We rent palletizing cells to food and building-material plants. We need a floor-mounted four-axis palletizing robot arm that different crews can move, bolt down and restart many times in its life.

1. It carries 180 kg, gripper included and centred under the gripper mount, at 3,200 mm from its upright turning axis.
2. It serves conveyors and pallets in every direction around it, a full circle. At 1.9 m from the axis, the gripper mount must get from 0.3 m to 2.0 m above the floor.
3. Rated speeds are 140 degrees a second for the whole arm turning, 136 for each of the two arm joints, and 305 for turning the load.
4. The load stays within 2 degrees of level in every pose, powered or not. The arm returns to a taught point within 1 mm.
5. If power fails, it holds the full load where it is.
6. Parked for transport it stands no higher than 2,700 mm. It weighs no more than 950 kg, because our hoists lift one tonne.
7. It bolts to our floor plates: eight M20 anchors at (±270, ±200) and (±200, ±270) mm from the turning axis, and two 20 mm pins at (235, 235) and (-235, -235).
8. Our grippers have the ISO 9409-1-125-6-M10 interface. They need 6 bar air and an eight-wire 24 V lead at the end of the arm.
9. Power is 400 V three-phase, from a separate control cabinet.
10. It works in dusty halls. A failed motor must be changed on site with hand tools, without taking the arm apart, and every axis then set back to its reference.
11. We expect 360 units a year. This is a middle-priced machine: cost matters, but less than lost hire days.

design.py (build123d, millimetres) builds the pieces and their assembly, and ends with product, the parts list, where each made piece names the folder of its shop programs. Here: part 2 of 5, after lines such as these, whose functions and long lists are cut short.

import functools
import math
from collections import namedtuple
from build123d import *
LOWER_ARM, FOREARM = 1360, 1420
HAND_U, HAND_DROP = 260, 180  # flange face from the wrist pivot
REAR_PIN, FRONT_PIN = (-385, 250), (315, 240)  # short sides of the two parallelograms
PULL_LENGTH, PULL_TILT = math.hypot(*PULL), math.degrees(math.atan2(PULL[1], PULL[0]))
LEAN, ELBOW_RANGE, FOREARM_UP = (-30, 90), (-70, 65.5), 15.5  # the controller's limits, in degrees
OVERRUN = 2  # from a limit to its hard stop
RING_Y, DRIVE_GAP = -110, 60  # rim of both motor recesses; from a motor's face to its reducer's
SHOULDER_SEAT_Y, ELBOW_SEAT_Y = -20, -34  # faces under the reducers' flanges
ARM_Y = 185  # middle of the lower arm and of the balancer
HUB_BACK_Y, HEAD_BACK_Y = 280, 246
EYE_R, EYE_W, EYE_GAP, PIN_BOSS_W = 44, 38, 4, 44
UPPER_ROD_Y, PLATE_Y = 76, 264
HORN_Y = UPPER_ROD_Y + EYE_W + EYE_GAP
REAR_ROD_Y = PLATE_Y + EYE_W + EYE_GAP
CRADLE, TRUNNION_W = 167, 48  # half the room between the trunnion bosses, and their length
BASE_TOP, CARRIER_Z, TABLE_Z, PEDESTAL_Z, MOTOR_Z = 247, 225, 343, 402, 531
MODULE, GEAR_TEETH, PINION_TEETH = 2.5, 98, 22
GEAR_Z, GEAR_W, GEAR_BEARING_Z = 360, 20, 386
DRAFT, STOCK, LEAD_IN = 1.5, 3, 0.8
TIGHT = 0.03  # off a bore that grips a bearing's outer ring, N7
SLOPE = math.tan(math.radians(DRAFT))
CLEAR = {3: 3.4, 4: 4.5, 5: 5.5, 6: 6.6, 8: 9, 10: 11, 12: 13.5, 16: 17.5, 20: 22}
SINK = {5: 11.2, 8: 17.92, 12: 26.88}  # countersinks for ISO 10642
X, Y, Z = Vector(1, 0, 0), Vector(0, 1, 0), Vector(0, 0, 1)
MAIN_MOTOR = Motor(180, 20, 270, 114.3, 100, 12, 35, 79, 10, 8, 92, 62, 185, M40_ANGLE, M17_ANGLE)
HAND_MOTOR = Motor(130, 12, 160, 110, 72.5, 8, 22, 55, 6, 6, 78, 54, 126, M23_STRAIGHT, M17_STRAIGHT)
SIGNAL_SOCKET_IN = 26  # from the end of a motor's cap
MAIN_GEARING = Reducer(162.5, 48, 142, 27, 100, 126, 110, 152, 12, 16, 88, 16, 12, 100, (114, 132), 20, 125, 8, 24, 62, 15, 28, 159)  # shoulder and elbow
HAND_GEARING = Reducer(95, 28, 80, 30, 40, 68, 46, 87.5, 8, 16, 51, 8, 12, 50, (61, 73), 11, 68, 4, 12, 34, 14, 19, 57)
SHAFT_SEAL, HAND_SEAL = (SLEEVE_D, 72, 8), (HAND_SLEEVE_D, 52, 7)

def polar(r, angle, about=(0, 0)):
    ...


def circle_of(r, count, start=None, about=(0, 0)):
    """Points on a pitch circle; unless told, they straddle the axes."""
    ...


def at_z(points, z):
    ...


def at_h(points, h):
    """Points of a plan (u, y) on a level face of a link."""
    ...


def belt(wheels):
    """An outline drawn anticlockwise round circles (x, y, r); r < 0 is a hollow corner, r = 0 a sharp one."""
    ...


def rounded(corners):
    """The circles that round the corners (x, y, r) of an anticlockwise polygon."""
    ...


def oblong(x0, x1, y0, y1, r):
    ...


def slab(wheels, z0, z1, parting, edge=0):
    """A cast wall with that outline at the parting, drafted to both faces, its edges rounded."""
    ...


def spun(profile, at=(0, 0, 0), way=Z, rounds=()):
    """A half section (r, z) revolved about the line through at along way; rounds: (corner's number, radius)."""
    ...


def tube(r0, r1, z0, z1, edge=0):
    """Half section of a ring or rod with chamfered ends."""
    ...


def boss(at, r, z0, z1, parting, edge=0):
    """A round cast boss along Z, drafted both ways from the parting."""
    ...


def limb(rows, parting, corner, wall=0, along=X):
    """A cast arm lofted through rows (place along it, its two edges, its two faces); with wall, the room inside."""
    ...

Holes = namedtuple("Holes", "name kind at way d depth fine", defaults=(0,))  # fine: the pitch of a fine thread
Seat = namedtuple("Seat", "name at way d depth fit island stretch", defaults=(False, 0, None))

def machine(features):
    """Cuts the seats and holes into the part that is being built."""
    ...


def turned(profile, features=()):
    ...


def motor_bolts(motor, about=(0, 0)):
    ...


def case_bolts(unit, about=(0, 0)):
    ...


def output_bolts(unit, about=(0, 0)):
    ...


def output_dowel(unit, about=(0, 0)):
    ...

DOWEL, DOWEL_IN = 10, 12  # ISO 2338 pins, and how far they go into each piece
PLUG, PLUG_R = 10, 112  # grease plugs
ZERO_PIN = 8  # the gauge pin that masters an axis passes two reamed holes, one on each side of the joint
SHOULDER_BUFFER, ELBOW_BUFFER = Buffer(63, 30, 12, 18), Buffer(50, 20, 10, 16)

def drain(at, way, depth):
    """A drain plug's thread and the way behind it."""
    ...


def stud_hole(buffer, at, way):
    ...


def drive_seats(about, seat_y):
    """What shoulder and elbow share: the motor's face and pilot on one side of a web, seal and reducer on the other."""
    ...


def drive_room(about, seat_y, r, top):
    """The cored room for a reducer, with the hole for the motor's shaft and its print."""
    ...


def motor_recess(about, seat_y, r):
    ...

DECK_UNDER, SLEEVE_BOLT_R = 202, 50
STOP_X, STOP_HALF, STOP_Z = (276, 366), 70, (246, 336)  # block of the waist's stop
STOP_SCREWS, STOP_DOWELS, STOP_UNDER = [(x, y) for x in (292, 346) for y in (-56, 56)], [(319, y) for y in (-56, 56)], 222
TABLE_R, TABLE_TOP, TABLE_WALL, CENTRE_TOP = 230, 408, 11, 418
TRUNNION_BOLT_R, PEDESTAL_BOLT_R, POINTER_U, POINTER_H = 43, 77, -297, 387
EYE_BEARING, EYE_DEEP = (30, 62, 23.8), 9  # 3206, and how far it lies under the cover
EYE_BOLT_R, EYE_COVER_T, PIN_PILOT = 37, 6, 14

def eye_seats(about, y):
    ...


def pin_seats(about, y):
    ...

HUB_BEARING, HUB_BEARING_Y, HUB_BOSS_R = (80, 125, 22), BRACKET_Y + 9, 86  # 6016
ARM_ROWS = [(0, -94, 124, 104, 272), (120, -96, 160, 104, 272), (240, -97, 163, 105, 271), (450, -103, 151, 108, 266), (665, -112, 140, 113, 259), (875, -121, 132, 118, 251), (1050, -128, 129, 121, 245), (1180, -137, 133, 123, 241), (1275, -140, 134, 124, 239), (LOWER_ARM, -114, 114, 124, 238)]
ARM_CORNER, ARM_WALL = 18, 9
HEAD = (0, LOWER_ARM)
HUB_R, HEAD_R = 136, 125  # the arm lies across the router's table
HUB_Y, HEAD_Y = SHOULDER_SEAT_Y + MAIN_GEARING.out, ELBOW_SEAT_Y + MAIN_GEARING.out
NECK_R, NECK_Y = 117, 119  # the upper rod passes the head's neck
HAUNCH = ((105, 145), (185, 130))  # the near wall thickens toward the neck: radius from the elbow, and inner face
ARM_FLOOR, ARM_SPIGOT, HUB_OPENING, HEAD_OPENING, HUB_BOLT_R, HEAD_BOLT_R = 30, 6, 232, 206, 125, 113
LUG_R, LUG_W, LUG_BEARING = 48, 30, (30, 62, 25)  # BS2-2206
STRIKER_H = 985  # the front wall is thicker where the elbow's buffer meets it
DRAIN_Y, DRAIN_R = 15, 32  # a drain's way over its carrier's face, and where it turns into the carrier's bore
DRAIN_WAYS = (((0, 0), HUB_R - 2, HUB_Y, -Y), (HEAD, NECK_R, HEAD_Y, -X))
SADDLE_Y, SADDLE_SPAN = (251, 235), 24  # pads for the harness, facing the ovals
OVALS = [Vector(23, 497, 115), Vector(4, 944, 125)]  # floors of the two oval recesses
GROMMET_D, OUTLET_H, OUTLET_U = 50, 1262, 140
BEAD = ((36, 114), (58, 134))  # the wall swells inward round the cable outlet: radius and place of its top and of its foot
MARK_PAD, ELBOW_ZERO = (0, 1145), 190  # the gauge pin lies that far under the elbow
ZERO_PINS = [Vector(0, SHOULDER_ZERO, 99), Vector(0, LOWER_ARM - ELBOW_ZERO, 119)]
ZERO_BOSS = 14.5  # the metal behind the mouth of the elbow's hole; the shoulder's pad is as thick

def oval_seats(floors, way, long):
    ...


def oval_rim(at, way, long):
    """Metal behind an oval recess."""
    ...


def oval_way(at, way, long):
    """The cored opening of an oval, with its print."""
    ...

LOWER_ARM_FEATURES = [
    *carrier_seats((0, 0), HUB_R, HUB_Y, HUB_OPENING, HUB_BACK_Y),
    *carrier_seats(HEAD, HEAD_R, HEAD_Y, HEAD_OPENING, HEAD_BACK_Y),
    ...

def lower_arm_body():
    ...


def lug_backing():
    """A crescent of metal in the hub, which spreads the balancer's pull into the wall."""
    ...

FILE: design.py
@functools.cache
def lower_arm_room():
    """The hollow, which the harness runs through, with the prints of its core"""
    with BuildPart() as room:
        add(limb(ARM_ROWS, ARM_Y, ARM_CORNER, ARM_WALL, along=Y))
        add(spun([(0, NECK_Y), (HAUNCH[1][0], NECK_Y), HAUNCH[1], HAUNCH[0], (0, HAUNCH[0][1])], (*HEAD, 0)), mode=Mode.SUBTRACT)
        for about, r, y, back, mouth in (((0, 0), HUB_R, HUB_Y, HUB_BACK_Y, HUB_OPENING / 2 - 4), (HEAD, HEAD_R, HEAD_Y, HEAD_BACK_Y, HEAD_OPENING / 2 - 4)):
            floor, dish = y + ARM_FLOOR + STOCK, MAIN_GEARING.out_bolt_r - 21
            add([spun(tube(0, r - 5, y, floor), (*about, 0)), spun(tube(0, r - 5, back - 20, back), (*about, 0))], mode=Mode.SUBTRACT)
            add(spun([(0, y + 14), (dish - 12, y + 14), (dish, floor), (mouth + 6, floor), (r - 14, floor + 20), (r - 12, ARM_Y), (r - 14, back - 20), (mouth, back - 20), (mouth - 1.5, back + 40), (0, back + 40)], (*about, 0)))
        for about, _, y, out in DRAIN_WAYS:  # ribs round the drains' ways
            add(slab([(about[0] + out.X * r, about[1] + out.Y * r, 15) for r in (DRAIN_R, 62)], y, y + ARM_FLOOR - 1, y), mode=Mode.SUBTRACT)
        add(lug_backing(), mode=Mode.SUBTRACT)
        add(spun([(0, BEAD[0][1]), *BEAD, (0, BEAD[1][1])], (0, OUTLET_H, ARM_Y), X), mode=Mode.SUBTRACT)
        add(slab(oblong(106, 150, STRIKER_H - 50, STRIKER_H + 50, 14), 100, 260, ARM_Y), mode=Mode.SUBTRACT)
        add(boss((0, ZERO_PINS[1].Y), 14, ZERO_PINS[1].Z, ZERO_PINS[1].Z + ZERO_BOSS, ZERO_PINS[1].Z), mode=Mode.SUBTRACT)
        for at, y in zip(OVALS, SADDLE_Y):
            add([oval_rim(at, Z, Y), slab([(at.X, at.Y + h, 14) for h in (-SADDLE_SPAN, SADDLE_SPAN)], y, y + 20, y + 20)], mode=Mode.SUBTRACT)
            add(oval_way(at, Z, Y))
        add(spun([(0, OUTLET_U - 40), (GROMMET_D / 2, OUTLET_U - 40), (GROMMET_D / 2, OUTLET_U + 20), (0, OUTLET_U + 35)], (0, OUTLET_H, ARM_Y), X))
    return room.part


def make_lower_arm():
    with BuildPart() as arm:
        add(lower_arm_body())
        add(lower_arm_room(), mode=Mode.SUBTRACT)
        machine(LOWER_ARM_FEATURES)
    return arm.part


# ================================================================ forearm (origin on the elbow axis)
FOREARM_ROWS = [(0, -166, 167, -102, 56), (175, -139, 166, -99, 56), (355, -103, 157, -93, 56), (585, -73, 142, -83, 55), (810, -53, 123, -72, 53), (1040, -45, 98, -61, 51), (1210, -48, 78, -53, 49), (1320, -55, 64, -49, 48), (FOREARM, -58, 58, -47, 47)]
FOREARM_CORNER, FOREARM_WALL = 16, 9.5
BOSS_R, BOSS_BACK_Y, TIP, TIP_R, TIP_W = 176, 62, (FOREARM, 0), 63, 52
WRIST_BEARING, WRIST_SEAL, WRIST_SPACING = (45, 75, 20), (55, 75, 8), 20  # 32009
CABLE_OVALS = [Vector(585, 32, 50), Vector(1160, 18, 45)]
# A lug on the far side carries two buffers: the lower one meets the lower arm, the upper one the elbow plate's long boss
STOP_LUG_Y, ELBOW_BUFFER_Y, STOP_LUG_TOP, UNDER_BUFFER = (50, 188), 160, 76, (398, 25)
UNDER_WAY = Vector(*polar(1, OVERRUN - ELBOW_RANGE[0]))  # square to the lower arm's front at the stop
UNDER_EDGE = [(UNDER_BUFFER[0] + UNDER_WAY.Y * k, UNDER_BUFFER[1] - UNDER_WAY.X * k, 6) for k in (-58, 34)]
STOP_LUG = rounded([*UNDER_EDGE, (UNDER_EDGE[1][0], STOP_LUG_TOP, 6), (UNDER_EDGE[0][0], STOP_LUG_TOP, 6)])
LUG_DRAFT = (ELBOW_BUFFER_Y - STOP_LUG_Y[0]) * SLOPE
ELBOW_STUDS = [
    stud_hole(ELBOW_BUFFER, Vector(*UNDER_BUFFER, ELBOW_BUFFER_Y) + UNDER_WAY * LUG_DRAFT, UNDER_WAY - Z * SLOPE),
    stud_hole(ELBOW_BUFFER, Vector(372, STOP_LUG_TOP - LUG_DRAFT, ELBOW_BUFFER_Y), -Y - Z * SLOPE),
]
ZERO_LUG_Y = (-14, 14)
CLIP_AT, CLIP_SPAN = Vector(300, -40, 60), 22  # clamp for the elbow motor's leads
FOREARM_STUDS = [(268, 39, -99), (300, 57, -98), (204, -46, -102)]  # bosses for a user's valve plate
FOREARM_FEATURES = [
    *drive_seats((0, 0), ELBOW_SEAT_Y),
    *[f for way in (Z, -Z) for f in (
        Seat("tip face", [Vector(*TIP) - way * (TIP_W + STOCK)], way, 2 * TIP_R + 4, STOCK),
        Seat("bearing seat", [Vector(*TIP) - way * TIP_W], way, WRIST_BEARING[1] - TIGHT, TIP_W - WRIST_SPACING, fit=True),
    )],
    Seat("bearing shoulder", at_z([TIP], -WRIST_SPACING), Z, 67, 2 * WRIST_SPACING),
    *oval_seats(CABLE_OVALS, -Z, X),
    Holes("clamp screws", "tapped", [CLIP_AT + Y * h for h in (-CLIP_SPAN, CLIP_SPAN)], -Z, 6, 10),
    Holes("valve plate screws", "tapped", [Vector(p) for p in FOREARM_STUDS], Z, 8, 5),
    Holes("zero pin", "reamed through", at_z([(0, -ELBOW_ZERO)], ZERO_LUG_Y[0]), Z, ZERO_PIN, ZERO_LUG_Y[1] - ZERO_LUG_Y[0]),
    *ELBOW_STUDS,
]


@functools.cache
def forearm_body():
    with BuildPart() as body:
        add(limb(FOREARM_ROWS, 0, FOREARM_CORNER))
        add(boss((0, 0), BOSS_R, RING_Y, BOSS_BACK_Y, 0, 5))
        add(boss(TIP, TIP_R, -TIP_W - STOCK, TIP_W + STOCK, 0, 2))
        add(motor_recess((0, 0), ELBOW_SEAT_Y, 152), mode=Mode.SUBTRACT)
        add(slab([(CLIP_AT.X, CLIP_AT.Y + h, 16) for h in (-CLIP_SPAN, CLIP_SPAN)], 52, CLIP_AT.Z, 52, 2))
        for u, h, y in FOREARM_STUDS:
            add(boss((u, h), 12, y, y + 8, y + 8, 2))
        add(slab([(1045, 10, 11), (1082, 10, 11)], -63, -55, -55, 2))  # pad for a hose clip
        add(slab([(0, -ELBOW_ZERO, 11), (0, 8 - BOSS_R, 18)], *ZERO_LUG_Y, 0, 3))  # lug of the gauge pin
        add(slab(STOP_LUG, *STOP_LUG_Y, STOP_LUG_Y[0], 3))
    return body.part


@functools.cache
def forearm_rooms():
    """The hollow, open to the reducer's room, and the bore of the tip"""
    with BuildPart() as room:
        add(limb(FOREARM_ROWS, 0, FOREARM_CORNER, FOREARM_WALL))
        extrude(belt([(-50, -190, 0), (60, -190, 0), (0, 0, BOSS_R - 6), (60, 190, 0), (-50, 190, 0)]), 120, both=True, mode=Mode.SUBTRACT)
        add(spun(tube(0, TIP_R - 6, -60, 60), (*TIP, 0)), mode=Mode.SUBTRACT)
        add(drive_room((0, 0), ELBOW_SEAT_Y, 165, BOSS_BACK_Y + 40))
        extrude(Plane.YZ.offset(110) * belt(oblong(-55, 75, -20, 36, 20)), 80, dir=X)
        with BuildSketch(Plane.YZ.offset(UNDER_BUFFER[0] - 20)) as bulkhead:  # under the lug
            Rectangle(400, 300)
            with Locations((30, -28)):
                RectangleRounded(150, 70, 30, mode=Mode.SUBTRACT)
        extrude(bulkhead.sketch, 16, mode=Mode.SUBTRACT)
        for at in CABLE_OVALS:
            add(oval_rim(at, -Z, X), mode=Mode.SUBTRACT)
            add(oval_way(at, -Z, X))
    return room.part, boss(TIP, 31, -TIP_W - 30, TIP_W + 30, 0)


def make_forearm():
    with BuildPart() as arm:
        add(forearm_body())
        add(forearm_rooms(), mode=Mode.SUBTRACT)
        machine(FOREARM_FEATURES)
    return arm.part


# ================================================================ elbow plate (origin on the elbow axis)
PLATE_PARTING, PLATE_HUB_R, PLATE_HUB_Y = PLATE_Y + 14, 72, (PLATE_Y, PLATE_Y + 80)
PLATE_BEARING, PLATE_SPACING, PLATE_BOLT_R = (60, 95, 23), 14, 59  # 32012
PLATE_BEARING_Y = PLATE_HUB_Y[0] + 10
PLATE_OUTLINE = [(*REAR_PIN, EYE_R - 1), (0, 0, 62), (70, 10, 68), (*FRONT_PIN, EYE_R - 3), (-21, 700, -522)]
PLATE_POCKET = rounded([(-318, 192, 12), (-88, 28, 14), (-8, 92, 14), (-8, 162, 14), (-160, 178, 300), (-305, 228, 12)])
PLATE_FEATURES = [
    Seat("hub face", at_z([(0, 0)], PLATE_HUB_Y[0] - STOCK), Z, 2 * PLATE_HUB_R + 4, STOCK),
    Seat("bearing seat", at_z([(0, 0)], PLATE_HUB_Y[0]), Z, PLATE_BEARING[1] - TIGHT, 10 + PLATE_BEARING[2], fit=True),
    Seat("bearing shoulder", at_z([(0, 0)], PLATE_BEARING_Y + PLATE_BEARING[2]), Z, 86, PLATE_SPACING),
    Seat("hub back", at_z([(0, 0)], PLATE_HUB_Y[1] + STOCK), -Z, 2 * PLATE_HUB_R + 4, STOCK),
    Seat("bearing seat", at_z([(0, 0)], PLATE_HUB_Y[1]), -Z, PLATE_BEARING[1] - TIGHT, 10 + PLATE_BEARING[2], fit=True),
    Holes("cap screws", "tapped", at_z(circle_of(PLATE_BOLT_R, 4), PLATE_HUB_Y[1]), -Z, 5, 12),
    *eye_seats([REAR_PIN], PLATE_Y),
    *pin_seats(FRONT_PIN, HORN_Y)[:2],
    Holes("pin screw", "tapped", at_z([FRONT_PIN], HORN_Y + PIN_PILOT + 1), Z, 12, 28),
]


@functools.cache
def plate_body():
    with BuildPart() as body:
        add(slab(PLATE_OUTLINE, PLATE_Y + 2, PLATE_Y + EYE_W - 2, PLATE_PARTING, 5))
        add(slab(PLATE_POCKET, PLATE_PARTING + 3, PLATE_Y + EYE_W, PLATE_Y + EYE_W, 5), mode=Mode.SUBTRACT)
        add(boss((0, 0), PLATE_HUB_R, PLATE_HUB_Y[0] - STOCK, PLATE_HUB_Y[1] + STOCK, PLATE_PARTING, 2))
        add(boss(REAR_PIN, EYE_R + 1, PLATE_Y - STOCK, PLATE_Y + EYE_W, PLATE_PARTING, 2))
        add(boss(FRONT_PIN, EYE_R, HORN_Y - STOCK, PLATE_Y + EYE_W, PLATE_PARTING, 2))
        inward = polar(-1, math.degrees(math.atan2(FRONT_PIN[1], FRONT_PIN[0])))
        gusset = [Pos(0, 0, y) * belt([(*FRONT_PIN, r), (FRONT_PIN[0] + inward[0] * reach, FRONT_PIN[1] + inward[1] * reach, r)]) for y, reach, r in ((HORN_Y + 12, 28, 6), (PLATE_Y + 4, 190, 11))]
        loft(gusset, ruled=True)
    return body.part


def plate_rooms():
    """The bore of the hub and the hollow of the long boss"""
    return boss((0, 0), 39.5, PLATE_HUB_Y[0] - 30, PLATE_HUB_Y[1] + 30, PLATE_PARTING), spun([(0, HORN_Y + 58), (23, HORN_Y + 58), (29, PLATE_Y + EYE_W), (27, PLATE_Y + EYE_W + 60), (0, PLATE_Y + EYE_W + 60)], (*FRONT_PIN, 0), rounds=[(1, 10)])


def make_elbow_plate():
    with BuildPart() as plate:
        add(plate_body())
        add(plate_rooms(), mode=Mode.SUBTRACT)
        machine(PLATE_FEATURES)
    return plate.part


# ================================================================ rods (origin in the lower or rear eye)
REAR_ROD_DEPTH, ROD_DEPTH, ROD_W = 96, 58, 30
REAR_CHANNELS = [(98, 649), (711, 1304)]
ROD_FLUTES = [(104, 462), (500, 896), (934, 1290)]
REAR_ROD_PARTING, UPPER_ROD_PARTING = REAR_ROD_Y + 14, UPPER_ROD_Y + 23
ROD_FEET = [(0, LOWER_ARM / 2), (0, 76)]  # with its top boss, the rear rod lies on these while it is bored
ROD_LANDS = [((a[1] + b[0]) / 2, 0) for a, b in zip(ROD_FLUTES, ROD_FLUTES[1:])]
UPPER_FEET = [(66, 0), *ROD_LANDS, (FOREARM - 66, 0)]  # the upper rod lies on these, its eyes just clear of the table
REAR_ROD_FEATURES = [*eye_seats([(0, 0)], REAR_ROD_Y), *pin_seats(HEAD, REAR_ROD_Y)]
UPPER_ROD_FEATURES = eye_seats([(0, 0), TIP], UPPER_ROD_Y)


@functools.cache
def rear_rod_body():
    face, back, r = REAR_ROD_Y + 4, REAR_ROD_Y + 4 + ROD_W, REAR_ROD_DEPTH / 2
    with BuildPart() as body:
        add(slab([(0, 6, r), (0, LOWER_ARM - 15, r)], face, back, REAR_ROD_PARTING, 5))
        for start, end in REAR_CHANNELS:  # in the back
            add(slab([(0, start + r - 14, r - 14), (0, end - r + 14, r - 14)], REAR_ROD_PARTING + 2, back + 1, back + 1, 5), mode=Mode.SUBTRACT)
        add(slab(oblong(-41, 41, LOWER_ARM / 2 - 50, LOWER_ARM / 2 + 20, 8), face - 4, face + 2, face + 2, 3))
        add(boss((0, 0), EYE_R + 5, REAR_ROD_Y - STOCK, REAR_ROD_Y + EYE_W, REAR_ROD_PARTING, 2))
        add(boss(HEAD, EYE_R + 1, REAR_ROD_Y - STOCK, REAR_ROD_Y + PIN_BOSS_W, REAR_ROD_PARTING, 2))
        add([boss(at, 16, REAR_ROD_PARTING, REAR_ROD_Y + PIN_BOSS_W, REAR_ROD_PARTING, 2) for at in ROD_FEET])
    return body.part


def make_rear_rod():
    with BuildPart() as rod:
        add(rear_rod_body())
        machine(REAR_ROD_FEATURES)
    return rod.part


@functools.cache
def upper_rod_body():
    face = UPPER_ROD_Y + 4
    with BuildPart() as body:
        add(slab([(0, 0, ROD_DEPTH / 2), (*TIP, ROD_DEPTH / 2)], face, face + ROD_W, UPPER_ROD_PARTING, 4))
        for start, end in ROD_FLUTES:
            add(slab([(start + 19, 0, 19), (end - 19, 0, 19)], face - 1, UPPER_ROD_PARTING - 2, face - 1, 8), mode=Mode.SUBTRACT)
        add([boss(at, 16, UPPER_ROD_PARTING, UPPER_ROD_Y + EYE_W + 2, UPPER_ROD_PARTING, 2) for at in UPPER_FEET])
        for at in ((0, 0), TIP):
            add(boss(at, EYE_R + 1, UPPER_ROD_Y - STOCK, UPPER_ROD_Y + EYE_W, UPPER_ROD_PARTING, 2))
    return body.part


def make_upper_rod():
    with BuildPart() as rod:
        add(upper_rod_body())
        machine(UPPER_ROD_FEATURES)
    return rod.part


# ================================================================ wrist (origin on its pivot)
BOWL_R, BOWL_TOP, BOWL_UNDER, CHEEK_R = 110, 32, -59, 65
CHEEK_Y, FORK_W, HORN_BACK_Y, NUT_Y = -94, 56, 140, 96
HAND_MOTOR_H, HAND_SEAT_H, HAND = -20, -82, (HAND_U, 0)
SHAFT_BOLT_R, CAP_BOLT_R = 46, 46
PLUG_WAYS = [(HAND_MOTOR_H + HAND_MOTOR.socket_z, 36), (HAND_MOTOR_H + HAND_MOTOR.length + HAND_MOTOR.cap_l - SIGNAL_SOCKET_IN, 30)]  # height and size of the plugs' holes in the horn
WRIST_CLAMP, WRIST_CLAMP_SPAN, SERVICE_SCREWS = (150, -2), 28, [(u, 12) for u in (272, 328)]  # on the horn's back
WRIST_SIDE = [(0, 0, CHEEK_R - 2), (90, -159, -100), (HAND_U + 120, BOWL_UNDER + 8, 8), (HAND_U + 120, BOWL_TOP - 8, 8), (125, BOWL_TOP + 100, -100)]
WRIST_PLAN = [(-80, CHEEK_Y + 4, 0), (HAND_U, 0, BOWL_R), (HAND_U + 86, HORN_BACK_Y - 20, 20), (-80, HORN_BACK_Y, 0)]
HORN_OUTLINE = [(0, 0, 42), (HAND_U + 84, -24, 20), (HAND_U + 50, 70, 56), (HAND_U + 130, 172, -62), (FRONT_PIN[0] + 6, FRONT_PIN[1] - 6, 28)]
HORN_WINDOW = [(82, 44, 6), (186, 56, 20), (190, 104, 16)]
WRIST_FEATURES = [
    Seat("cheek face", at_z([(0, 0)], CHEEK_Y - 2 * STOCK), Z, 2 * CHEEK_R + 4, 2 * STOCK),
    Seat("shaft bore", at_z([(0, 0)], CHEEK_Y), Z, WRIST_SEAL[0], -CHEEK_Y - FORK_W, fit=True),
    Holes("shaft screws", "tapped", at_z(circle_of(SHAFT_BOLT_R, 8), CHEEK_Y), Z, 6, 14),
    Seat("cap face", at_z([(0, 0)], HORN_BACK_Y + 2 + STOCK), -Z, 2 * CHEEK_R + 4, STOCK),
    Seat("nut room", at_z([(0, 0)], HORN_BACK_Y + 2), -Z, 76, HORN_BACK_Y + 2 - NUT_Y),
    Seat("sleeve bore", at_z([(0, 0)], NUT_Y), -Z, WRIST_SEAL[0], NUT_Y - FORK_W, fit=True),
    Holes("cap screws", "tapped", at_z(circle_of(CAP_BOLT_R, 4), HORN_BACK_Y + 2), -Z, 5, 12),
    *pin_seats(FRONT_PIN, HORN_Y),
    *(Seat("plug way", at_z([(HAND_U, h)], HORN_BACK_Y), -Z, d, HORN_BACK_Y - HORN_Y - 2) for h, d in PLUG_WAYS),
    Holes("clamp screws", "tapped", at_z([(WRIST_CLAMP[0], WRIST_CLAMP[1] + h) for h in (-WRIST_CLAMP_SPAN, WRIST_CLAMP_SPAN)], HORN_BACK_Y), -Z, 6, 14),
    Holes("service screws", "tapped", at_z(SERVICE_SCREWS, HORN_BACK_Y), -Z, 6, 12),
    Holes("zero pin", "reamed", [Vector(HAND_U + HAND_GEARING.rim, HAND_SEAT_H + 10, 0)], -X, ZERO_PIN, 7),
    Seat("motor face", at_h([HAND], HAND_MOTOR_H + STOCK), -Y, 174, STOCK),
    Seat("motor pilot", at_h([HAND], HAND_MOTOR_H), -Y, HAND_MOTOR.spigot, 6, fit=True),
    Holes("motor screws", "tapped", at_h(motor_bolts(HAND_MOTOR, HAND), HAND_MOTOR_H), -Y, HAND_MOTOR.bolt, 16),
    Seat("reducer face", at_h([HAND], HAND_SEAT_H - STOCK), Y, 2 * HAND_GEARING.rim + 4, STOCK),
    Seat("reducer pilot", at_h([HAND], HAND_SEAT_H), Y, 2 * HAND_GEARING.pilot, HAND_GEARING.spigot + 3, fit=True),
    Seat("seal seat", at_h([HAND], HAND_SEAT_H + HAND_GEARING.spigot + 3), Y, HAND_SEAL[1], HAND_SEAL[2], fit=True),
    Seat("seal shoulder", at_h([HAND], HAND_SEAT_H + HAND_GEARING.spigot + 3 + HAND_SEAL[2]), Y, 44, 16),
    Holes("reducer screws", "tapped", at_h(case_bolts(HAND_GEARING, HAND), HAND_SEAT_H), Y, HAND_GEARING.bolt, 19),
    Holes("grease plug", "tapped through", at_h([(HAND_U, -73)], HAND_MOTOR_H), -Y, PLUG, 29),
]

@functools.cache
def wrist_body():
    with BuildPart() as body:
        add(slab(WRIST_SIDE, -BOWL_R - 2, HORN_BACK_Y + 2, 0))
        extrude(Plane.XZ * belt(WRIST_PLAN), 100, both=True, mode=Mode.INTERSECT)
        add(boss((0, 0), CHEEK_R, CHEEK_Y - STOCK, HORN_BACK_Y + 2 + STOCK, 0, 2))
        add(spun(tube(0, HAND_GEARING.rim, HAND_SEAT_H - STOCK, BOWL_UNDER + 10), (HAND_U, 0, 0), Y))
        add(wrist_horn())
    return body.part


def wrist_horn():
    with BuildPart() as horn:
        add(slab(HORN_OUTLINE, HORN_Y + 2, HORN_BACK_Y, HORN_Y + 2, 4))
        add(slab(HORN_WINDOW, HORN_Y, HORN_BACK_Y + 1, HORN_BACK_Y + 1), mode=Mode.SUBTRACT)
        add(boss(FRONT_PIN, EYE_R - 2, HORN_Y - STOCK, HORN_Y + PIN_BOSS_W, HORN_Y + 2, 2))
    return horn.part


@functools.cache
def wrist_room():
    """The gap of the fork, the tray round the motor and the room of the reducer"""
    floor, pilot = HAND_SEAT_H + HAND_GEARING.spigot, HAND_GEARING.pilot - 4
    with BuildPart() as room:
        extrude(Plane.XZ * belt(oblong(-100, 103, -FORK_W, FORK_W, 14)), 90, both=True)
        extrude(Pos(0, 0, FORK_W - 20) * belt(oblong(47, 104, -42, 18, 12)), HORN_BACK_Y - FORK_W, dir=Z)
        tray = [(122, -70, 16), (HAND_U, 0, BOWL_R - 11), (HAND_U + 76, HORN_Y - 20, 18), (122, HORN_Y - 18, 16)]
        add(Plane.XZ.offset(-BOWL_TOP - 2).location * slab(tray, 0, BOWL_TOP + 2 - HAND_MOTOR_H - STOCK, 0, 6))
        add(Plane.XZ.offset(-BOWL_TOP).location * slab([(118, -62, 10), (152, -62, 10), (HAND_U, 0, -108), (160, 98, 10), (118, 98, 10)], 0, 76, 0, 5))
        add(spun([(0, HAND_SEAT_H - 35), (pilot, HAND_SEAT_H - 30), (pilot, floor), (19, floor), (19, HAND_MOTOR_H + 10), (0, HAND_MOTOR_H + 10)], (HAND_U, 0, 0), Y))
    return room.part


def make_wrist_housing():
    with BuildPart() as wrist:
        add(wrist_body())
        add(wrist_room(), mode=Mode.SUBTRACT)
        machine(WRIST_FEATURES)
    return wrist.part


# ================================================================ balancer housing (origin between the trunnions, X toward the arm)
CAN_R, CAN_WALL, CAN_REAR, CAN_SEAT, CAN_FRONT, CAN_NOSE = 147, 8, -308, 272, 292, 335
CAN_BOSS, CAN_BOLT_R, CAN_EYE_H, ROD_D = CRADLE - 3, 138, 157, 40
CAN_MOUTH, CAN_SPIGOT, CAN_STEP = 260, 5, 8  # the cover's spigot, and the steps that centre the springs
TRUNNION_BEARING, TRUNNION_RACE = (35, 55, 25), 20  # GE 35, and the width of its outer ring
CAN_FEATURES = [
    Seat("rear face", [X * (CAN_REAR - STOCK)], X, 2 * CAN_R + 6, STOCK),
    Seat("mouth", [X * CAN_REAR], X, CAN_MOUTH, CAN_SPIGOT + 1, fit=True),
    Holes("cover screws", "tapped", [Vector(CAN_REAR, *p) for p in circle_of(CAN_BOLT_R, 8)], X, 8, 15),
    Seat("nose face", [X * (CAN_NOSE + STOCK)], -X, 90, STOCK),
    Seat("bush seat", [X * CAN_NOSE], -X, ROD_D + 10, 50, fit=True),
    Seat("rod way", [X * (CAN_NOSE - 50)], -X, ROD_D + 4, CAN_NOSE - 50 - CAN_SEAT + 2 * CAN_STEP),
    *[f for way in (Z, -Z) for f in (
        Seat("trunnion face", [-way * (CAN_BOSS + STOCK)], way, 100, STOCK),
        Seat("trunnion seat", [-way * CAN_BOSS], way, TRUNNION_BEARING[1] - TIGHT, TRUNNION_RACE, fit=True),
        Seat("trunnion shoulder", [-way * (CAN_BOSS - TRUNNION_RACE)], way, 47, 10),
    )],
    Seat("eye face", [Y * (CAN_EYE_H + 5)], -Y, 90, 5),
    Holes("lifting eye", "tapped through", [Y * CAN_EYE_H], -Y, 10, 20),
]


@functools.cache
def can_body():
    with BuildPart() as body:
        add(spun([(0, CAN_REAR - STOCK), (CAN_R, CAN_REAR - STOCK), (CAN_R, -48), (CAN_R + 3, -40), (CAN_R + 3, 40), (CAN_R, 48), (CAN_R, CAN_FRONT - 6), (44, CAN_FRONT + 4), (38, CAN_NOSE + STOCK), (0, CAN_NOSE + STOCK)], way=X, rounds=[(6, 20), (7, 12)]))
        add(boss((0, 0), 48, -CAN_BOSS - STOCK, CAN_BOSS + STOCK, 0, 2))
        add(spun([(0, CAN_R - 8), (42, CAN_R - 8), (36, CAN_EYE_H + STOCK), (0, CAN_EYE_H + STOCK + 1)], way=Y))
    return body.part


def can_room():
    """The spring room, with seats that centre the three springs"""
    inner = CAN_R - CAN_WALL
    steps = [(pilot(spring) - k, CAN_SEAT - spring.end - k * CAN_STEP) for spring in (MIDDLE_SPRING, INNER_SPRING) for k in (0, 1)]
    return spun([(0, CAN_REAR - 90), (127, CAN_REAR - 85), (127, CAN_REAR + 22), (inner, CAN_REAR + 50), (inner, CAN_SEAT - 30), (127, CAN_SEAT), *steps, (19, CAN_SEAT - 2 * CAN_STEP), (19, CAN_NOSE + 50), (0, CAN_NOSE + 52)], way=X)


def make_balancer_housing():
    with BuildPart() as can:
        add(can_body())
        add(can_room(), mode=Mode.SUBTRACT)
        machine(CAN_FEATURES)
    return can.part


# ================================================================ turned pieces: half sections (r, z, chamfer) where covered
SLIP, PRESS, EASY = 0.015, 0.008, 0.01  # on the radius: off a spigot, onto a bearing's journal (k6), and off one whose ring slides on (g6)
PINION_BEARING, GEAR_BEARING, PINION_BEARING_Z = (50, 80, 16), (100, 125, 13), 410  # 6010 and 6820
PINION_TOP, PINION_END = 500, MOTOR_Z - MAIN_MOTOR.shaft_l - 2  # the pinion's own bearing locates it; it slides on the motor's key
Circlip = namedtuple("Circlip", "groove lip thickness")  # diameters at the groove's floor and at the free edge
PINION_CLIP, PEDESTAL_CLIP, HUB_CLIP = Circlip(47, 57, 2), Circlip(83.5, 70, 2.5), Circlip(76.5, 91, 2.5)  # DIN 471-50, DIN 472-80, DIN 471-80
PINION_CLIP_Z, PINION_SEAL_Z = PINION_BEARING_Z + PINION_BEARING[2], 431
PEDESTAL_FOOT, PEDESTAL_NECK, PEDESTAL_SQUARE = 419, 497, 200
GEAR_BOLT_R, BACKLASH, TOOTH_LEAD = 61, 0.12, 2.5


def clip_groove(clip, r, z):
    """Corners of a circlip's groove in a face of radius r, upward from z."""
    return [(r, z), (clip.groove / 2, z), (clip.groove / 2, z + clip.thickness + 0.15), (r, z + clip.thickness + 0.15)]


SLEEVE_R, GROOVE_R, GROOVE, CORD = 40 - 4 * SLIP, 38, (DECK_UNDER + 10, DECK_UNDER + 13.4), 2.5  # groove for an O-ring 75 x 2.5
CABLE_SLEEVE = [(35, DECK_UNDER - 8, 2), (58, DECK_UNDER - 8, 0.5), (58, DECK_UNDER, 0.5), (SLEEVE_R, DECK_UNDER), (SLEEVE_R, GROOVE[0]), (GROOVE_R, GROOVE[0]), (GROOVE_R, GROOVE[1]), (SLEEVE_R, GROOVE[1]), (SLEEVE_R, CENTRE_TOP + 4, 1.5), (35, CENTRE_TOP + 4, 2)]
CABLE_SLEEVE_HOLES = [Holes("screws", "through", at_z(circle_of(SLEEVE_BOLT_R, 4), DECK_UNDER - 8), Z, CLEAR[6], 8)]
PEDESTAL = [(31.5, PEDESTAL_Z - 12), (35 - 4 * SLIP, PEDESTAL_Z - 12, 1), (35 - 4 * SLIP, PEDESTAL_Z), (90, PEDESTAL_Z, 1), (90, PEDESTAL_FOOT), (62, PEDESTAL_FOOT), (62, PEDESTAL_NECK), (114, PEDESTAL_NECK), (114, MOTOR_Z, 1),
            (MAIN_MOTOR.spigot / 2, MOTOR_Z, 1), (MAIN_MOTOR.spigot / 2, MOTOR_Z - 6), (48, MOTOR_Z - 6, 0.5), (48, 440), (40 - TIGHT / 2, 440, 1), *clip_groove(PEDESTAL_CLIP, 40 - TIGHT / 2, PINION_CLIP_Z)[::-1],
            (40 - TIGHT / 2, PINION_BEARING_Z), (36, PINION_BEARING_Z), (36, PINION_BEARING_Z - 2), (31.5, PINION_BEARING_Z - 2)]
PEDESTAL_HOLES = [
    Holes("driver's ways", "through", at_z(circle_of(PEDESTAL_BOLT_R, 4, 0), MOTOR_Z), -Z, 14, MOTOR_Z - PEDESTAL_NECK),
    Holes("motor screws", "tapped through", at_z(motor_bolts(MAIN_MOTOR), MOTOR_Z), -Z, 12, MOTOR_Z - PEDESTAL_NECK),
    Holes("foot screws", "through", at_z(circle_of(PEDESTAL_BOLT_R, 4, 0), PEDESTAL_Z), Z, CLEAR[8], PEDESTAL_FOOT - PEDESTAL_Z),
]
PINION_TEETH_Z = (GEAR_Z - 2, GEAR_Z + GEAR_W + 2)
PINION = [(0, PINION_TEETH_Z[0]), (MODULE * (PINION_TEETH / 2 + 1), PINION_TEETH_Z[0], TOOTH_LEAD), (MODULE * (PINION_TEETH / 2 + 1), PINION_TEETH_Z[1]), (23, PINION_TEETH_Z[1]), (23, PINION_BEARING_Z - 7), (28.5, PINION_BEARING_Z - 7), (28.5, PINION_BEARING_Z),
          (25 + PRESS, PINION_BEARING_Z), *clip_groove(PINION_CLIP, 25 + PRESS, PINION_CLIP_Z), (25 + PRESS, PINION_TOP, 1.5), (17.5 + SLIP, PINION_TOP, 1), (17.5 + SLIP, PINION_END + 5), (21.2, PINION_END + 5), (21.2, PINION_END), (0, PINION_END)]
KEYWAY_TO = 20.8  # DIN 6885, 10 x 8 key on a 35 shaft
PINION_HOLES = drain(Z * PINION_TEETH_Z[0], Z, PINION_END - PINION_TEETH_Z[0])  # the way out for the broach's chips, plugged
CENTRE_GEAR = [(50 + SLIP, GEAR_Z, 1), (MODULE * (GEAR_TEETH / 2 + 1), GEAR_Z), (MODULE * (GEAR_TEETH / 2 + 1), GEAR_Z + GEAR_W, TOOTH_LEAD), (54, GEAR_Z + GEAR_W), (54, GEAR_BEARING_Z, 0.5), (50 + SLIP, GEAR_BEARING_Z, 0.5)]


def counterbored(points, way, d, head_depth, through):
    return [Seat("counterbores", points, way, {6: 11, 8: 15, 12: 20}[d], head_depth), Holes("screws", "through", [p + way * head_depth for p in points], way, CLEAR[d], through - head_depth)]


CENTRE_GEAR_HOLES = counterbored(at_z(circle_of(GEAR_BOLT_R, 8), GEAR_Z + GEAR_W), -Z, 6, 8, GEAR_W)

PIN_COLLAR = EYE_W + EYE_GAP - EYE_DEEP - EYE_BEARING[2]
EYE_PIN = [(6.5, -PIN_COLLAR - 23.5), (15 + PRESS, -PIN_COLLAR - 23.5, 1), (15 + PRESS, -PIN_COLLAR), (19, -PIN_COLLAR, 0.3), (19, 0, 0.3), (15 - SLIP, 0), (15 - SLIP, PIN_PILOT, 1), (6.5, PIN_PILOT)]
WASHER_T = 8


def end_washer(r):
    return [(SINK[12] / 2, 0), (r, 0, 0.5), (r, WASHER_T, 0.5), (CLEAR[12] / 2, WASHER_T), (CLEAR[12] / 2, (SINK[12] - CLEAR[12]) / 2)]


EYE_WASHER, PLATE_WASHER = end_washer(19), end_washer(36)
EYE_COVER = [(0, -EYE_COVER_T), (EYE_R, -EYE_COVER_T, 1), (EYE_R, 0, 0.3), (31 - 3 * SLIP, 0), (31 - 3 * SLIP, EYE_DEEP, 0.8), (27, EYE_DEEP, 0.3), (27, 0), (0, 0)]
EYE_COVER_HOLES = [Holes("screws", "sunk", at_z(circle_of(EYE_BOLT_R, 6, 0), -EYE_COVER_T), Z, 5, EYE_COVER_T)]


def cap(r, spigot):
    return [(0, -EYE_COVER_T), (r, -EYE_COVER_T, 1.5), (r, 0, 0.3), (spigot - 3 * SLIP, 0), (spigot - 3 * SLIP, 3, 0.8), (spigot - 5, 3, 0.3), (spigot - 5, 0), (0, 0)]


PLATE_CAP, WRIST_CAP = cap(68, PLATE_BEARING[1] / 2), cap(56, 38)
PLATE_CAP_HOLES, WRIST_CAP_HOLES = ([Holes("screws", "sunk", at_z(circle_of(r, 4), -EYE_COVER_T), Z, 5, EYE_COVER_T)] for r in (PLATE_BOLT_R, CAP_BOLT_R))
STUB_FLANGE_Y, STUB_END_Y = HEAD_BACK_Y + 14, PLATE_BEARING_Y + 2 * PLATE_BEARING[2] + PLATE_SPACING
ELBOW_STUB = [(0, HEAD_BACK_Y - 5), (HEAD_OPENING / 2 - SLIP, HEAD_BACK_Y - 5, 1), (HEAD_OPENING / 2 - SLIP, HEAD_BACK_Y), (123, HEAD_BACK_Y, 0.5), (123, STUB_FLANGE_Y, 0.5), (36, STUB_FLANGE_Y), (36, PLATE_BEARING_Y, 1), (30 - EASY, PLATE_BEARING_Y), (30 - EASY, STUB_END_Y - 0.3, 2), (0, STUB_END_Y - 0.3)]
ELBOW_STUB_HOLES = [Holes("screws", "sunk", at_z(circle_of(HEAD_BOLT_R, 8), STUB_FLANGE_Y), -Z, 8, STUB_FLANGE_Y - HEAD_BACK_Y), Holes("end screw", "tapped", [Z * (STUB_END_Y - 0.3)], -Z, 12, 26)]
HUB_STUB_R, HUB_FLANGE_Y, HUB_CLIP_Y, HUB_END_Y = 133, HUB_BACK_Y + 12, HUB_BEARING_Y + HUB_BEARING[2], HUB_BEARING_Y + HUB_BEARING[2] + 7
HUB_COVER = [(50, HUB_BACK_Y - 5), (HUB_OPENING / 2 - SLIP, HUB_BACK_Y - 5, 1), (HUB_OPENING / 2 - SLIP, HUB_BACK_Y), (HUB_STUB_R, HUB_BACK_Y, 0.5), (HUB_STUB_R, HUB_FLANGE_Y, 1), (70, HUB_FLANGE_Y), (46, HUB_BEARING_Y - 12), (46, HUB_BEARING_Y, 0.5),
             (40 + PRESS, HUB_BEARING_Y), *clip_groove(HUB_CLIP, 40 + PRESS, HUB_CLIP_Y), (40 + PRESS, HUB_END_Y, 1), (GROMMET_D / 2, HUB_END_Y, 1), (GROMMET_D / 2, HUB_BEARING_Y - 16)]  # its hollow journal runs in the rod bracket
HUB_COVER_HOLES = [Holes("screws", "through", at_z(circle_of(HUB_BOLT_R, 8), HUB_FLANGE_Y), -Z, CLEAR[8], HUB_FLANGE_Y - HUB_BACK_Y)]


def spacer(bore, end, collar, length):
    """Its collar centres it in the housing until the shaft is in. It is ground to length, which sets the bearings' preload."""
    return [(bore, 0, 1), (end, 0, 0.3), (end, 3), (collar, 3), (collar, length - 3), (end, length - 3), (end, length, 0.3), (bore, length, 1)]


PLATE_SPACER, WRIST_SPACER = spacer(30.1, 35, 42.5, PLATE_SPACING), spacer(22.6, 27, 33, 2 * WRIST_SPACING)
RACE_Y, SHAFT_FLANGE, NUT_THREAD = WRIST_SPACING + WRIST_BEARING[2], 10, (40, 1.5, NUT_Y - 4, NUT_Y + 19)
WRIST_SHAFT = [(0, CHEEK_Y - SHAFT_FLANGE), (57, CHEEK_Y - SHAFT_FLANGE, 1.5), (57, CHEEK_Y, 0.3), (27.5 - SLIP, CHEEK_Y), (27.5 - SLIP, -RACE_Y, 1), (22.5 - EASY, -RACE_Y), (22.5 - EASY, NUT_THREAD[2] - 4, 1.5), (18.8, NUT_THREAD[2] - 4), (18.8, NUT_THREAD[2]), (20, NUT_THREAD[2]), (20, NUT_THREAD[3], 1.2), (0, NUT_THREAD[3])]
WRIST_SHAFT_HOLES = counterbored(at_z(circle_of(SHAFT_BOLT_R, 8), CHEEK_Y - SHAFT_FLANGE), Z, 6, 6, SHAFT_FLANGE)
WRIST_SLEEVE = tube(22.5 + 2 * SLIP, 27.5 - SLIP, RACE_Y, NUT_Y + 1, 0.8)

TOOL_Z = HAND_DROP + HAND_SEAT_H  # the tool's face, in the reducer's frame
TOOL_FLANGE = [(0, HAND_GEARING.out - 4), (HAND_GEARING.centre / 2 - SLIP, HAND_GEARING.out - 4, 1), (HAND_GEARING.centre / 2 - SLIP, HAND_GEARING.out), (91, HAND_GEARING.out, 1), (91, 60), (70, 60), (70, 72), (80 - SLIP, 72), (80 - SLIP, TOOL_Z, 1),
               (40, TOOL_Z, 1), (40, TOOL_Z - 8), (29, TOOL_Z - 8), (29, 60), (0, 60)]  # pilots 160 h8 and 80 H7 of ISO 9409-1-125-6-M10
TOOL_BOLT_R = 62.5  # six M10 and one dowel
TOOL_FLANGE_HOLES = [
    *counterbored(at_z(output_bolts(HAND_GEARING), TOOL_Z), -Z, HAND_GEARING.out_bolt, 25, TOOL_Z - HAND_GEARING.out),
    Holes("tool screws", "tapped", at_z(circle_of(TOOL_BOLT_R, 6), TOOL_Z), -Z, 10, 16),
    Holes("tool dowel", "reamed", at_z([(-TOOL_BOLT_R, 0)], TOOL_Z), -Z, DOWEL, 10),
    Holes("zero pin", "reamed", [Vector(-91, 0, HAND_GEARING.out + 7)], X, ZERO_PIN, 7),
    Holes("grease drain", "tapped through", [Z * 60], -Z, PLUG, 64 - HAND_GEARING.out),
    Holes("carrier dowel", "reamed", at_z(output_dowel(HAND_GEARING), HAND_GEARING.out), Z, DOWEL, DOWEL_IN),
]
TRUNNION_FLANGE, TRUNNION_THRUST, TRUNNION_R = 12, TRUNNION_W - 0.5, TRUNNION_BEARING[0] / 2 - EASY  # the shoulder leaves the bearing's ball 1 to float
TRUNNION_PIN = [(0, -TRUNNION_FLANGE), (56, -TRUNNION_FLANGE, 1.5), (56, 0, 0.3), (25 - SLIP, 0), (25 - SLIP, TRUNNION_THRUST, 2), (TRUNNION_R, TRUNNION_THRUST), (TRUNNION_R, TRUNNION_W + 27, 1.5), (0, TRUNNION_W + 27)]
TRUNNION_PIN_HOLES = counterbored(at_z(circle_of(TRUNNION_BOLT_R, 4, 0), -TRUNNION_FLANGE), Z, 8, 8.5, TRUNNION_FLANGE)

# The inside of the balancer
FORK_BACK, FORK_THROAT, FORK_R, FORK_HALF, FORK_GAP, FORK_CORNER, FORK_BOLT_R = -105, -60, 30, 32, LUG_W + 4, 8.5, 22
PULL_ROD_L, ROD_SEAT, ROD_FLATS, PISTON_HUB = 368, 6, (36, 12, 40), 254  # the flats: across, from, to
GUIDE_D, GUIDE_L, GUIDE_SEAT, CAN_COVER_T = 40, 232, 4, 10
GUIDE_LEAD, ROD_LEAD = 1.5, (0.5, 2)  # lead-ins for the bushes; the pull rod's is ground: deep, long
ROD_WASHER = (21, 44, 8)  # DIN 7349; it spreads the screw's 110 kN to 100 N/mm2 on the piston
ROD_REAR = PULL_LENGTH + FORK_BACK + ROD_SEAT - PULL_ROD_L
PISTON_X, PISTON_BACK, PISTON_STEP, PISTON_SCREW_Z = ROD_REAR + ROD_SEAT - PISTON_HUB, -22, 8, PISTON_HUB - 23
Spring = namedtuple("Spring", "wire outer coils free start end")  # start and end: its seats' heights on the piston and in the housing
# Together 15.8 kN upright and 32 kN at full lean, where the wires see 555 to 615 N/mm2 of shear. Really wound right and left in turn, with ground ends
OUTER_SPRING, MIDDLE_SPRING, INNER_SPRING = Spring(24, 250, 8.5, 770, 0, 0), Spring(20, 190, 11, 720, PISTON_STEP, 0), Spring(15, 138, 14.5, 640, 2 * PISTON_STEP, CAN_STEP)
SPRINGS = {"Outer spring": OUTER_SPRING, "Middle spring": MIDDLE_SPRING, "Inner spring": INNER_SPRING}


def pilot(spring):
    """Radius of the step that centres a spring by its bore."""
    return spring.outer / 2 - spring.wire - 2


PISTON_STEPS = [corner for spring in SPRINGS.values() for corner in ((pilot(spring), spring.start), (pilot(spring), spring.start + PISTON_STEP, 1))]
PISTON = [(25, PISTON_BACK, 1), (125, PISTON_BACK, 1), (125, 0, 1), *PISTON_STEPS, (32, 3 * PISTON_STEP), (32, PISTON_HUB, 1), (ROD_D / 2 + SLIP, PISTON_HUB, 0.8), (ROD_D / 2 + SLIP, PISTON_HUB - ROD_SEAT),
          (CLEAR[20] / 2, PISTON_HUB - ROD_SEAT), (CLEAR[20] / 2, PISTON_SCREW_Z), (22.5, PISTON_SCREW_Z), (22.5, PISTON_BACK + 30), (25, PISTON_BACK + 30)]
PULL_ROD = [(0, 0), (ROD_D / 2 - ROD_LEAD[0], 0), (ROD_D / 2, ROD_LEAD[1]), (ROD_D / 2, PULL_ROD_L - ROD_LEAD[1]), (ROD_D / 2 - ROD_LEAD[0], PULL_ROD_L), (0, PULL_ROD_L)]
GUIDE_ROD = tube(0, GUIDE_D / 2, 0, GUIDE_L, GUIDE_LEAD)
ROD_ENDS = [Holes("end screws", "tapped", [Z * z], way, 20, 40) for z, way in ((0, Z), (PULL_ROD_L, -Z))]
GUIDE_END = [Holes("end screw", "tapped", [Z * 0], Z, 12, 24)]
CAN_COVER_R, CAN_COVER_TOP = CAN_R + 2, CAN_COVER_T + CAN_SPIGOT
CAN_COVER_FEATURES = [
    Seat("flange", [Z * CAN_COVER_TOP], -Z, 2 * CAN_COVER_R + 8, CAN_SPIGOT, island=CAN_MOUTH - 4 * SLIP),
    Seat("guide seat", [Z * CAN_COVER_TOP], -Z, GUIDE_D + 2 * SLIP, GUIDE_SEAT, fit=True),
    Holes("guide screw", "through", [Z * (CAN_COVER_TOP - GUIDE_SEAT)], -Z, CLEAR[12], CAN_COVER_TOP - GUIDE_SEAT),
    Holes("screws", "through", at_z(circle_of(CAN_BOLT_R, 8), CAN_COVER_T), -Z, CLEAR[8], CAN_COVER_T),
    Holes("jack screws", "tapped through", at_z(circle_of(90, 2), CAN_COVER_TOP), -Z, 16, CAN_COVER_TOP),  # two screws push the piston out to fit or draw the fork pin; open, they are the vents
]
FORK_PIN = [(0, -EYE_COVER_T), (29, -EYE_COVER_T, 1), (29, 0, 0.3), (15 - EASY, 0), (15 - EASY, 2 * FORK_HALF, 1.5), (0, 2 * FORK_HALF)]
FORK_PIN_HOLES = [Holes("screws", "sunk", at_z(circle_of(FORK_BOLT_R, 3, 0), -EYE_COVER_T), Z, 5, EYE_COVER_T)]
FORK_FEATURES = [
    Seat("pin bore", [Z * FORK_HALF], -Z, 30, 2 * FORK_HALF, fit=True),
    Holes("pin screws", "tapped through", at_z(circle_of(FORK_BOLT_R, 3, 0), FORK_HALF), -Z, 5, FORK_HALF - FORK_GAP / 2),
    Seat("rod seat", [X * FORK_BACK], X, ROD_D + 2 * SLIP, ROD_SEAT, fit=True),
    Holes("rod screw", "through", [X * (FORK_BACK + ROD_SEAT)], X, CLEAR[20], 19),
    Seat("counterbore", [X * (FORK_THROAT + FORK_CORNER)], -X, 33, 20 + FORK_CORNER),
]


# The waist's stop. The dog swings the lever aside until it meets the block, so that the waist turns 182 degrees each way
LEVER_PIVOT, LEVER_NOSE, LEVER_R, LEVER_Z, LEVER_T, LEVER_SWING = 338, 255, (20, 11), 313, 25, 24.5
LEVER_PIN = (16, 20, 4)  # ISO 7379 shoulder screw: across, long, and how deep it stands in the block
STOP_DOWEL_HOLE = 10.1  # the block slips over its two dowels, which are pressed into the base
LEVER_OUTLINE = [(0, 0, LEVER_R[0]), (LEVER_NOSE - LEVER_PIVOT, 0, LEVER_R[1])]
LEVER_POCKET = [(LEVER_PIVOT, 0, LEVER_R[0]), *((*polar(LEVER_PIVOT - LEVER_NOSE, 180 + a, (LEVER_PIVOT, 0)), LEVER_R[1]) for a in (-LEVER_SWING, LEVER_SWING))]
LEVER_FEATURES = [Seat("room of the screw's head", [Z * LEVER_T], -Z, 26, 9.5), Holes("pivot", "reamed through", [Z * (LEVER_T - 9.5)], -Z, LEVER_PIN[0], LEVER_T - 9.5)]
STOP_BLOCK_FEATURES = [
    Seat("room of the lever's eye", [Vector(LEVER_PIVOT, 0, STOP_Z[1])], -Z, 2 * LEVER_R[0] + 4, STOP_Z[1] - LEVER_Z),
    Seat("pin seat", [Vector(LEVER_PIVOT, 0, LEVER_Z)], -Z, LEVER_PIN[0], LEVER_PIN[2]),
    Holes("pin", "tapped", [Vector(LEVER_PIVOT, 0, LEVER_Z - LEVER_PIN[2])], -Z, 12, 21),
    *counterbored(at_z(STOP_SCREWS, STOP_Z[1]), -Z, 12, 13, STOP_Z[1] - STOP_Z[0]),
    Holes("dowels", "reamed", at_z(STOP_DOWELS, STOP_Z[0]), Z, STOP_DOWEL_HOLE, DOWEL_IN + 1),
]


def make_stop_block():
    with BuildPart() as block:
        with Locations((STOP_X[0], 0, STOP_Z[0])):
            Box(STOP_X[1] - STOP_X[0], 2 * STOP_HALF, STOP_Z[1] - STOP_Z[0], align=(Align.MIN, Align.CENTER, Align.MIN))
        extrude(Pos(0, 0, LEVER_Z) * belt(LEVER_POCKET), STOP_Z[1] - LEVER_Z, dir=Z, mode=Mode.SUBTRACT)
        machine(STOP_BLOCK_FEATURES)
    return block.part


def make_stop_lever():
    with BuildPart() as lever:
        extrude(belt(LEVER_OUTLINE), LEVER_T, dir=Z)
        machine(LEVER_FEATURES)
    return lever.part


def tooth_gaps(teeth, z0, z1):
    """The gaps that a 20 degree hob leaves; a tooth stands on +X."""
    pitch, pressure = MODULE * teeth / 2, math.radians(20)
    base, root, tip = pitch * math.cos(pressure), pitch - 1.25 * MODULE, pitch + MODULE + 0.5
    involute = lambda r: math.tan(a := math.acos(min(base / r, 1))) - a
    half = lambda r: math.degrees(math.pi / 2 / teeth + BACKLASH / 2 / pitch + involute(r) - involute(pitch))
    start = max(base, root + 0.4 * MODULE)
    flanks = [[polar(r, 180 / teeth + way * half(r)) for r in (start, (start + tip) / 2, tip)] for way in (-1, 1)]
    feet = [polar(root, 180 / teeth + way * (half(start) - math.degrees(0.18 * MODULE / root))) for way in (-1, 1)]
    edges = [*(Edge.make_three_point_arc(*f) for f in flanks), Edge.make_line(flanks[0][2], flanks[1][2]), Edge.make_line(*feet), *(Edge.make_line(p, f[0]) for p, f in zip(feet, flanks))]
    gap = Solid.extrude(Pos(0, 0, z0) * Face(Wire(edges)), Z * (z1 - z0))
    return [gap.rotate(Axis.Z, 360 * k / teeth) for k in range(teeth)]


def make_centre_gear():
    with BuildPart() as gear:
        add(spun(CENTRE_GEAR))
        add(tooth_gaps(GEAR_TEETH, GEAR_Z, GEAR_Z + GEAR_W), mode=Mode.SUBTRACT)
        machine(CENTRE_GEAR_HOLES)
    return gear.part


def make_waist_pinion():
    with BuildPart() as pinion:
        add(spun(PINION))
        add(tooth_gaps(PINION_TEETH, *PINION_TEETH_Z), mode=Mode.SUBTRACT)
        with Locations((0, 0, PINION_END + 2)):
            Box(KEYWAY_TO, MAIN_MOTOR.key, PINION_TOP - PINION_END, align=(Align.MIN, Align.CENTER, Align.MIN), mode=Mode.SUBTRACT)
        machine(PINION_HOLES)
    return pinion.part


def make_motor_pedestal():
    with BuildPart() as pedestal:
        add(spun(PEDESTAL))
        Box(PEDESTAL_SQUARE, PEDESTAL_SQUARE, 3 * MOTOR_Z, mode=Mode.INTERSECT)
        machine(PEDESTAL_HOLES)
    return pedestal.part


def make_fork():
    with BuildPart() as fork:
        extrude(belt([(FORK_BACK, -FORK_R, 0), (0, 0, FORK_R), (FORK_BACK, FORK_R, 0)]), FORK_HALF, both=True)
        extrude(Plane.XZ * belt(oblong(FORK_THROAT, 60, -FORK_GAP / 2, FORK_GAP / 2, FORK_CORNER)), FORK_R + 1, both=True, mode=Mode.SUBTRACT)
        machine(FORK_FEATURES)
    return fork.part


def make_cable_sleeve():
    return turned(CABLE_SLEEVE, CABLE_SLEEVE_HOLES)


def make_eye_pin():
    return turned(EYE_PIN)


def make_eye_washer():
    return turned(EYE_WASHER)


def make_eye_cover():
    return turned(EYE_COVER, EYE_COVER_HOLES)


def make_elbow_stub():
    return turned(ELBOW_STUB, ELBOW_STUB_HOLES)


def make_plate_spacer():
    return turned(PLATE_SPACER)


def make_plate_washer():
    return turned(PLATE_WASHER)


def make_plate_cap():
    return turned(PLATE_CAP, PLATE_CAP_HOLES)


def make_wrist_shaft():
    return turned(WRIST_SHAFT, WRIST_SHAFT_HOLES)


def make_wrist_spacer():
    return turned(WRIST_SPACER)


def make_wrist_sleeve():
    return turned(WRIST_SLEEVE)


def make_wrist_cap():
    return turned(WRIST_CAP, WRIST_CAP_HOLES)


def make_tool_flange():
    return turned(TOOL_FLANGE, TOOL_FLANGE_HOLES)


def make_trunnion_pin():
    return turned(TRUNNION_PIN, TRUNNION_PIN_HOLES)


def make_piston():
    return turned(PISTON)


def make_pull_rod():
    across, start, end = ROD_FLATS
    with BuildPart() as rod:
        add(turned(PULL_ROD, ROD_ENDS))
        with Locations(*((way * (across + ROD_D) / 2, 0, (start + end) / 2) for way in (-1, 1))):
            Box(ROD_D, ROD_D, end - start, mode=Mode.SUBTRACT)
    return rod.part


def make_guide_rod():
    return turned(GUIDE_ROD, GUIDE_END)


def make_balancer_cover():
    return turned(tube(0, CAN_COVER_R, 0, CAN_COVER_TOP), CAN_COVER_FEATURES)


def make_hub_cover():
    return turned(HUB_COVER, HUB_COVER_HOLES)


def make_fork_pin():
    return turned(FORK_PIN, FORK_PIN_HOLES)


def fitted_length(spring):
    return CAN_SEAT - spring.end - PISTON_X - spring.start


def make_spring(spring):
    return turned(tube(spring.outer / 2 - spring.wire, spring.outer / 2, 0, fitted_length(spring)))


def make_outer_spring():
    return make_spring(OUTER_SPRING)


def make_middle_spring():
    return make_spring(MIDDLE_SPRING)
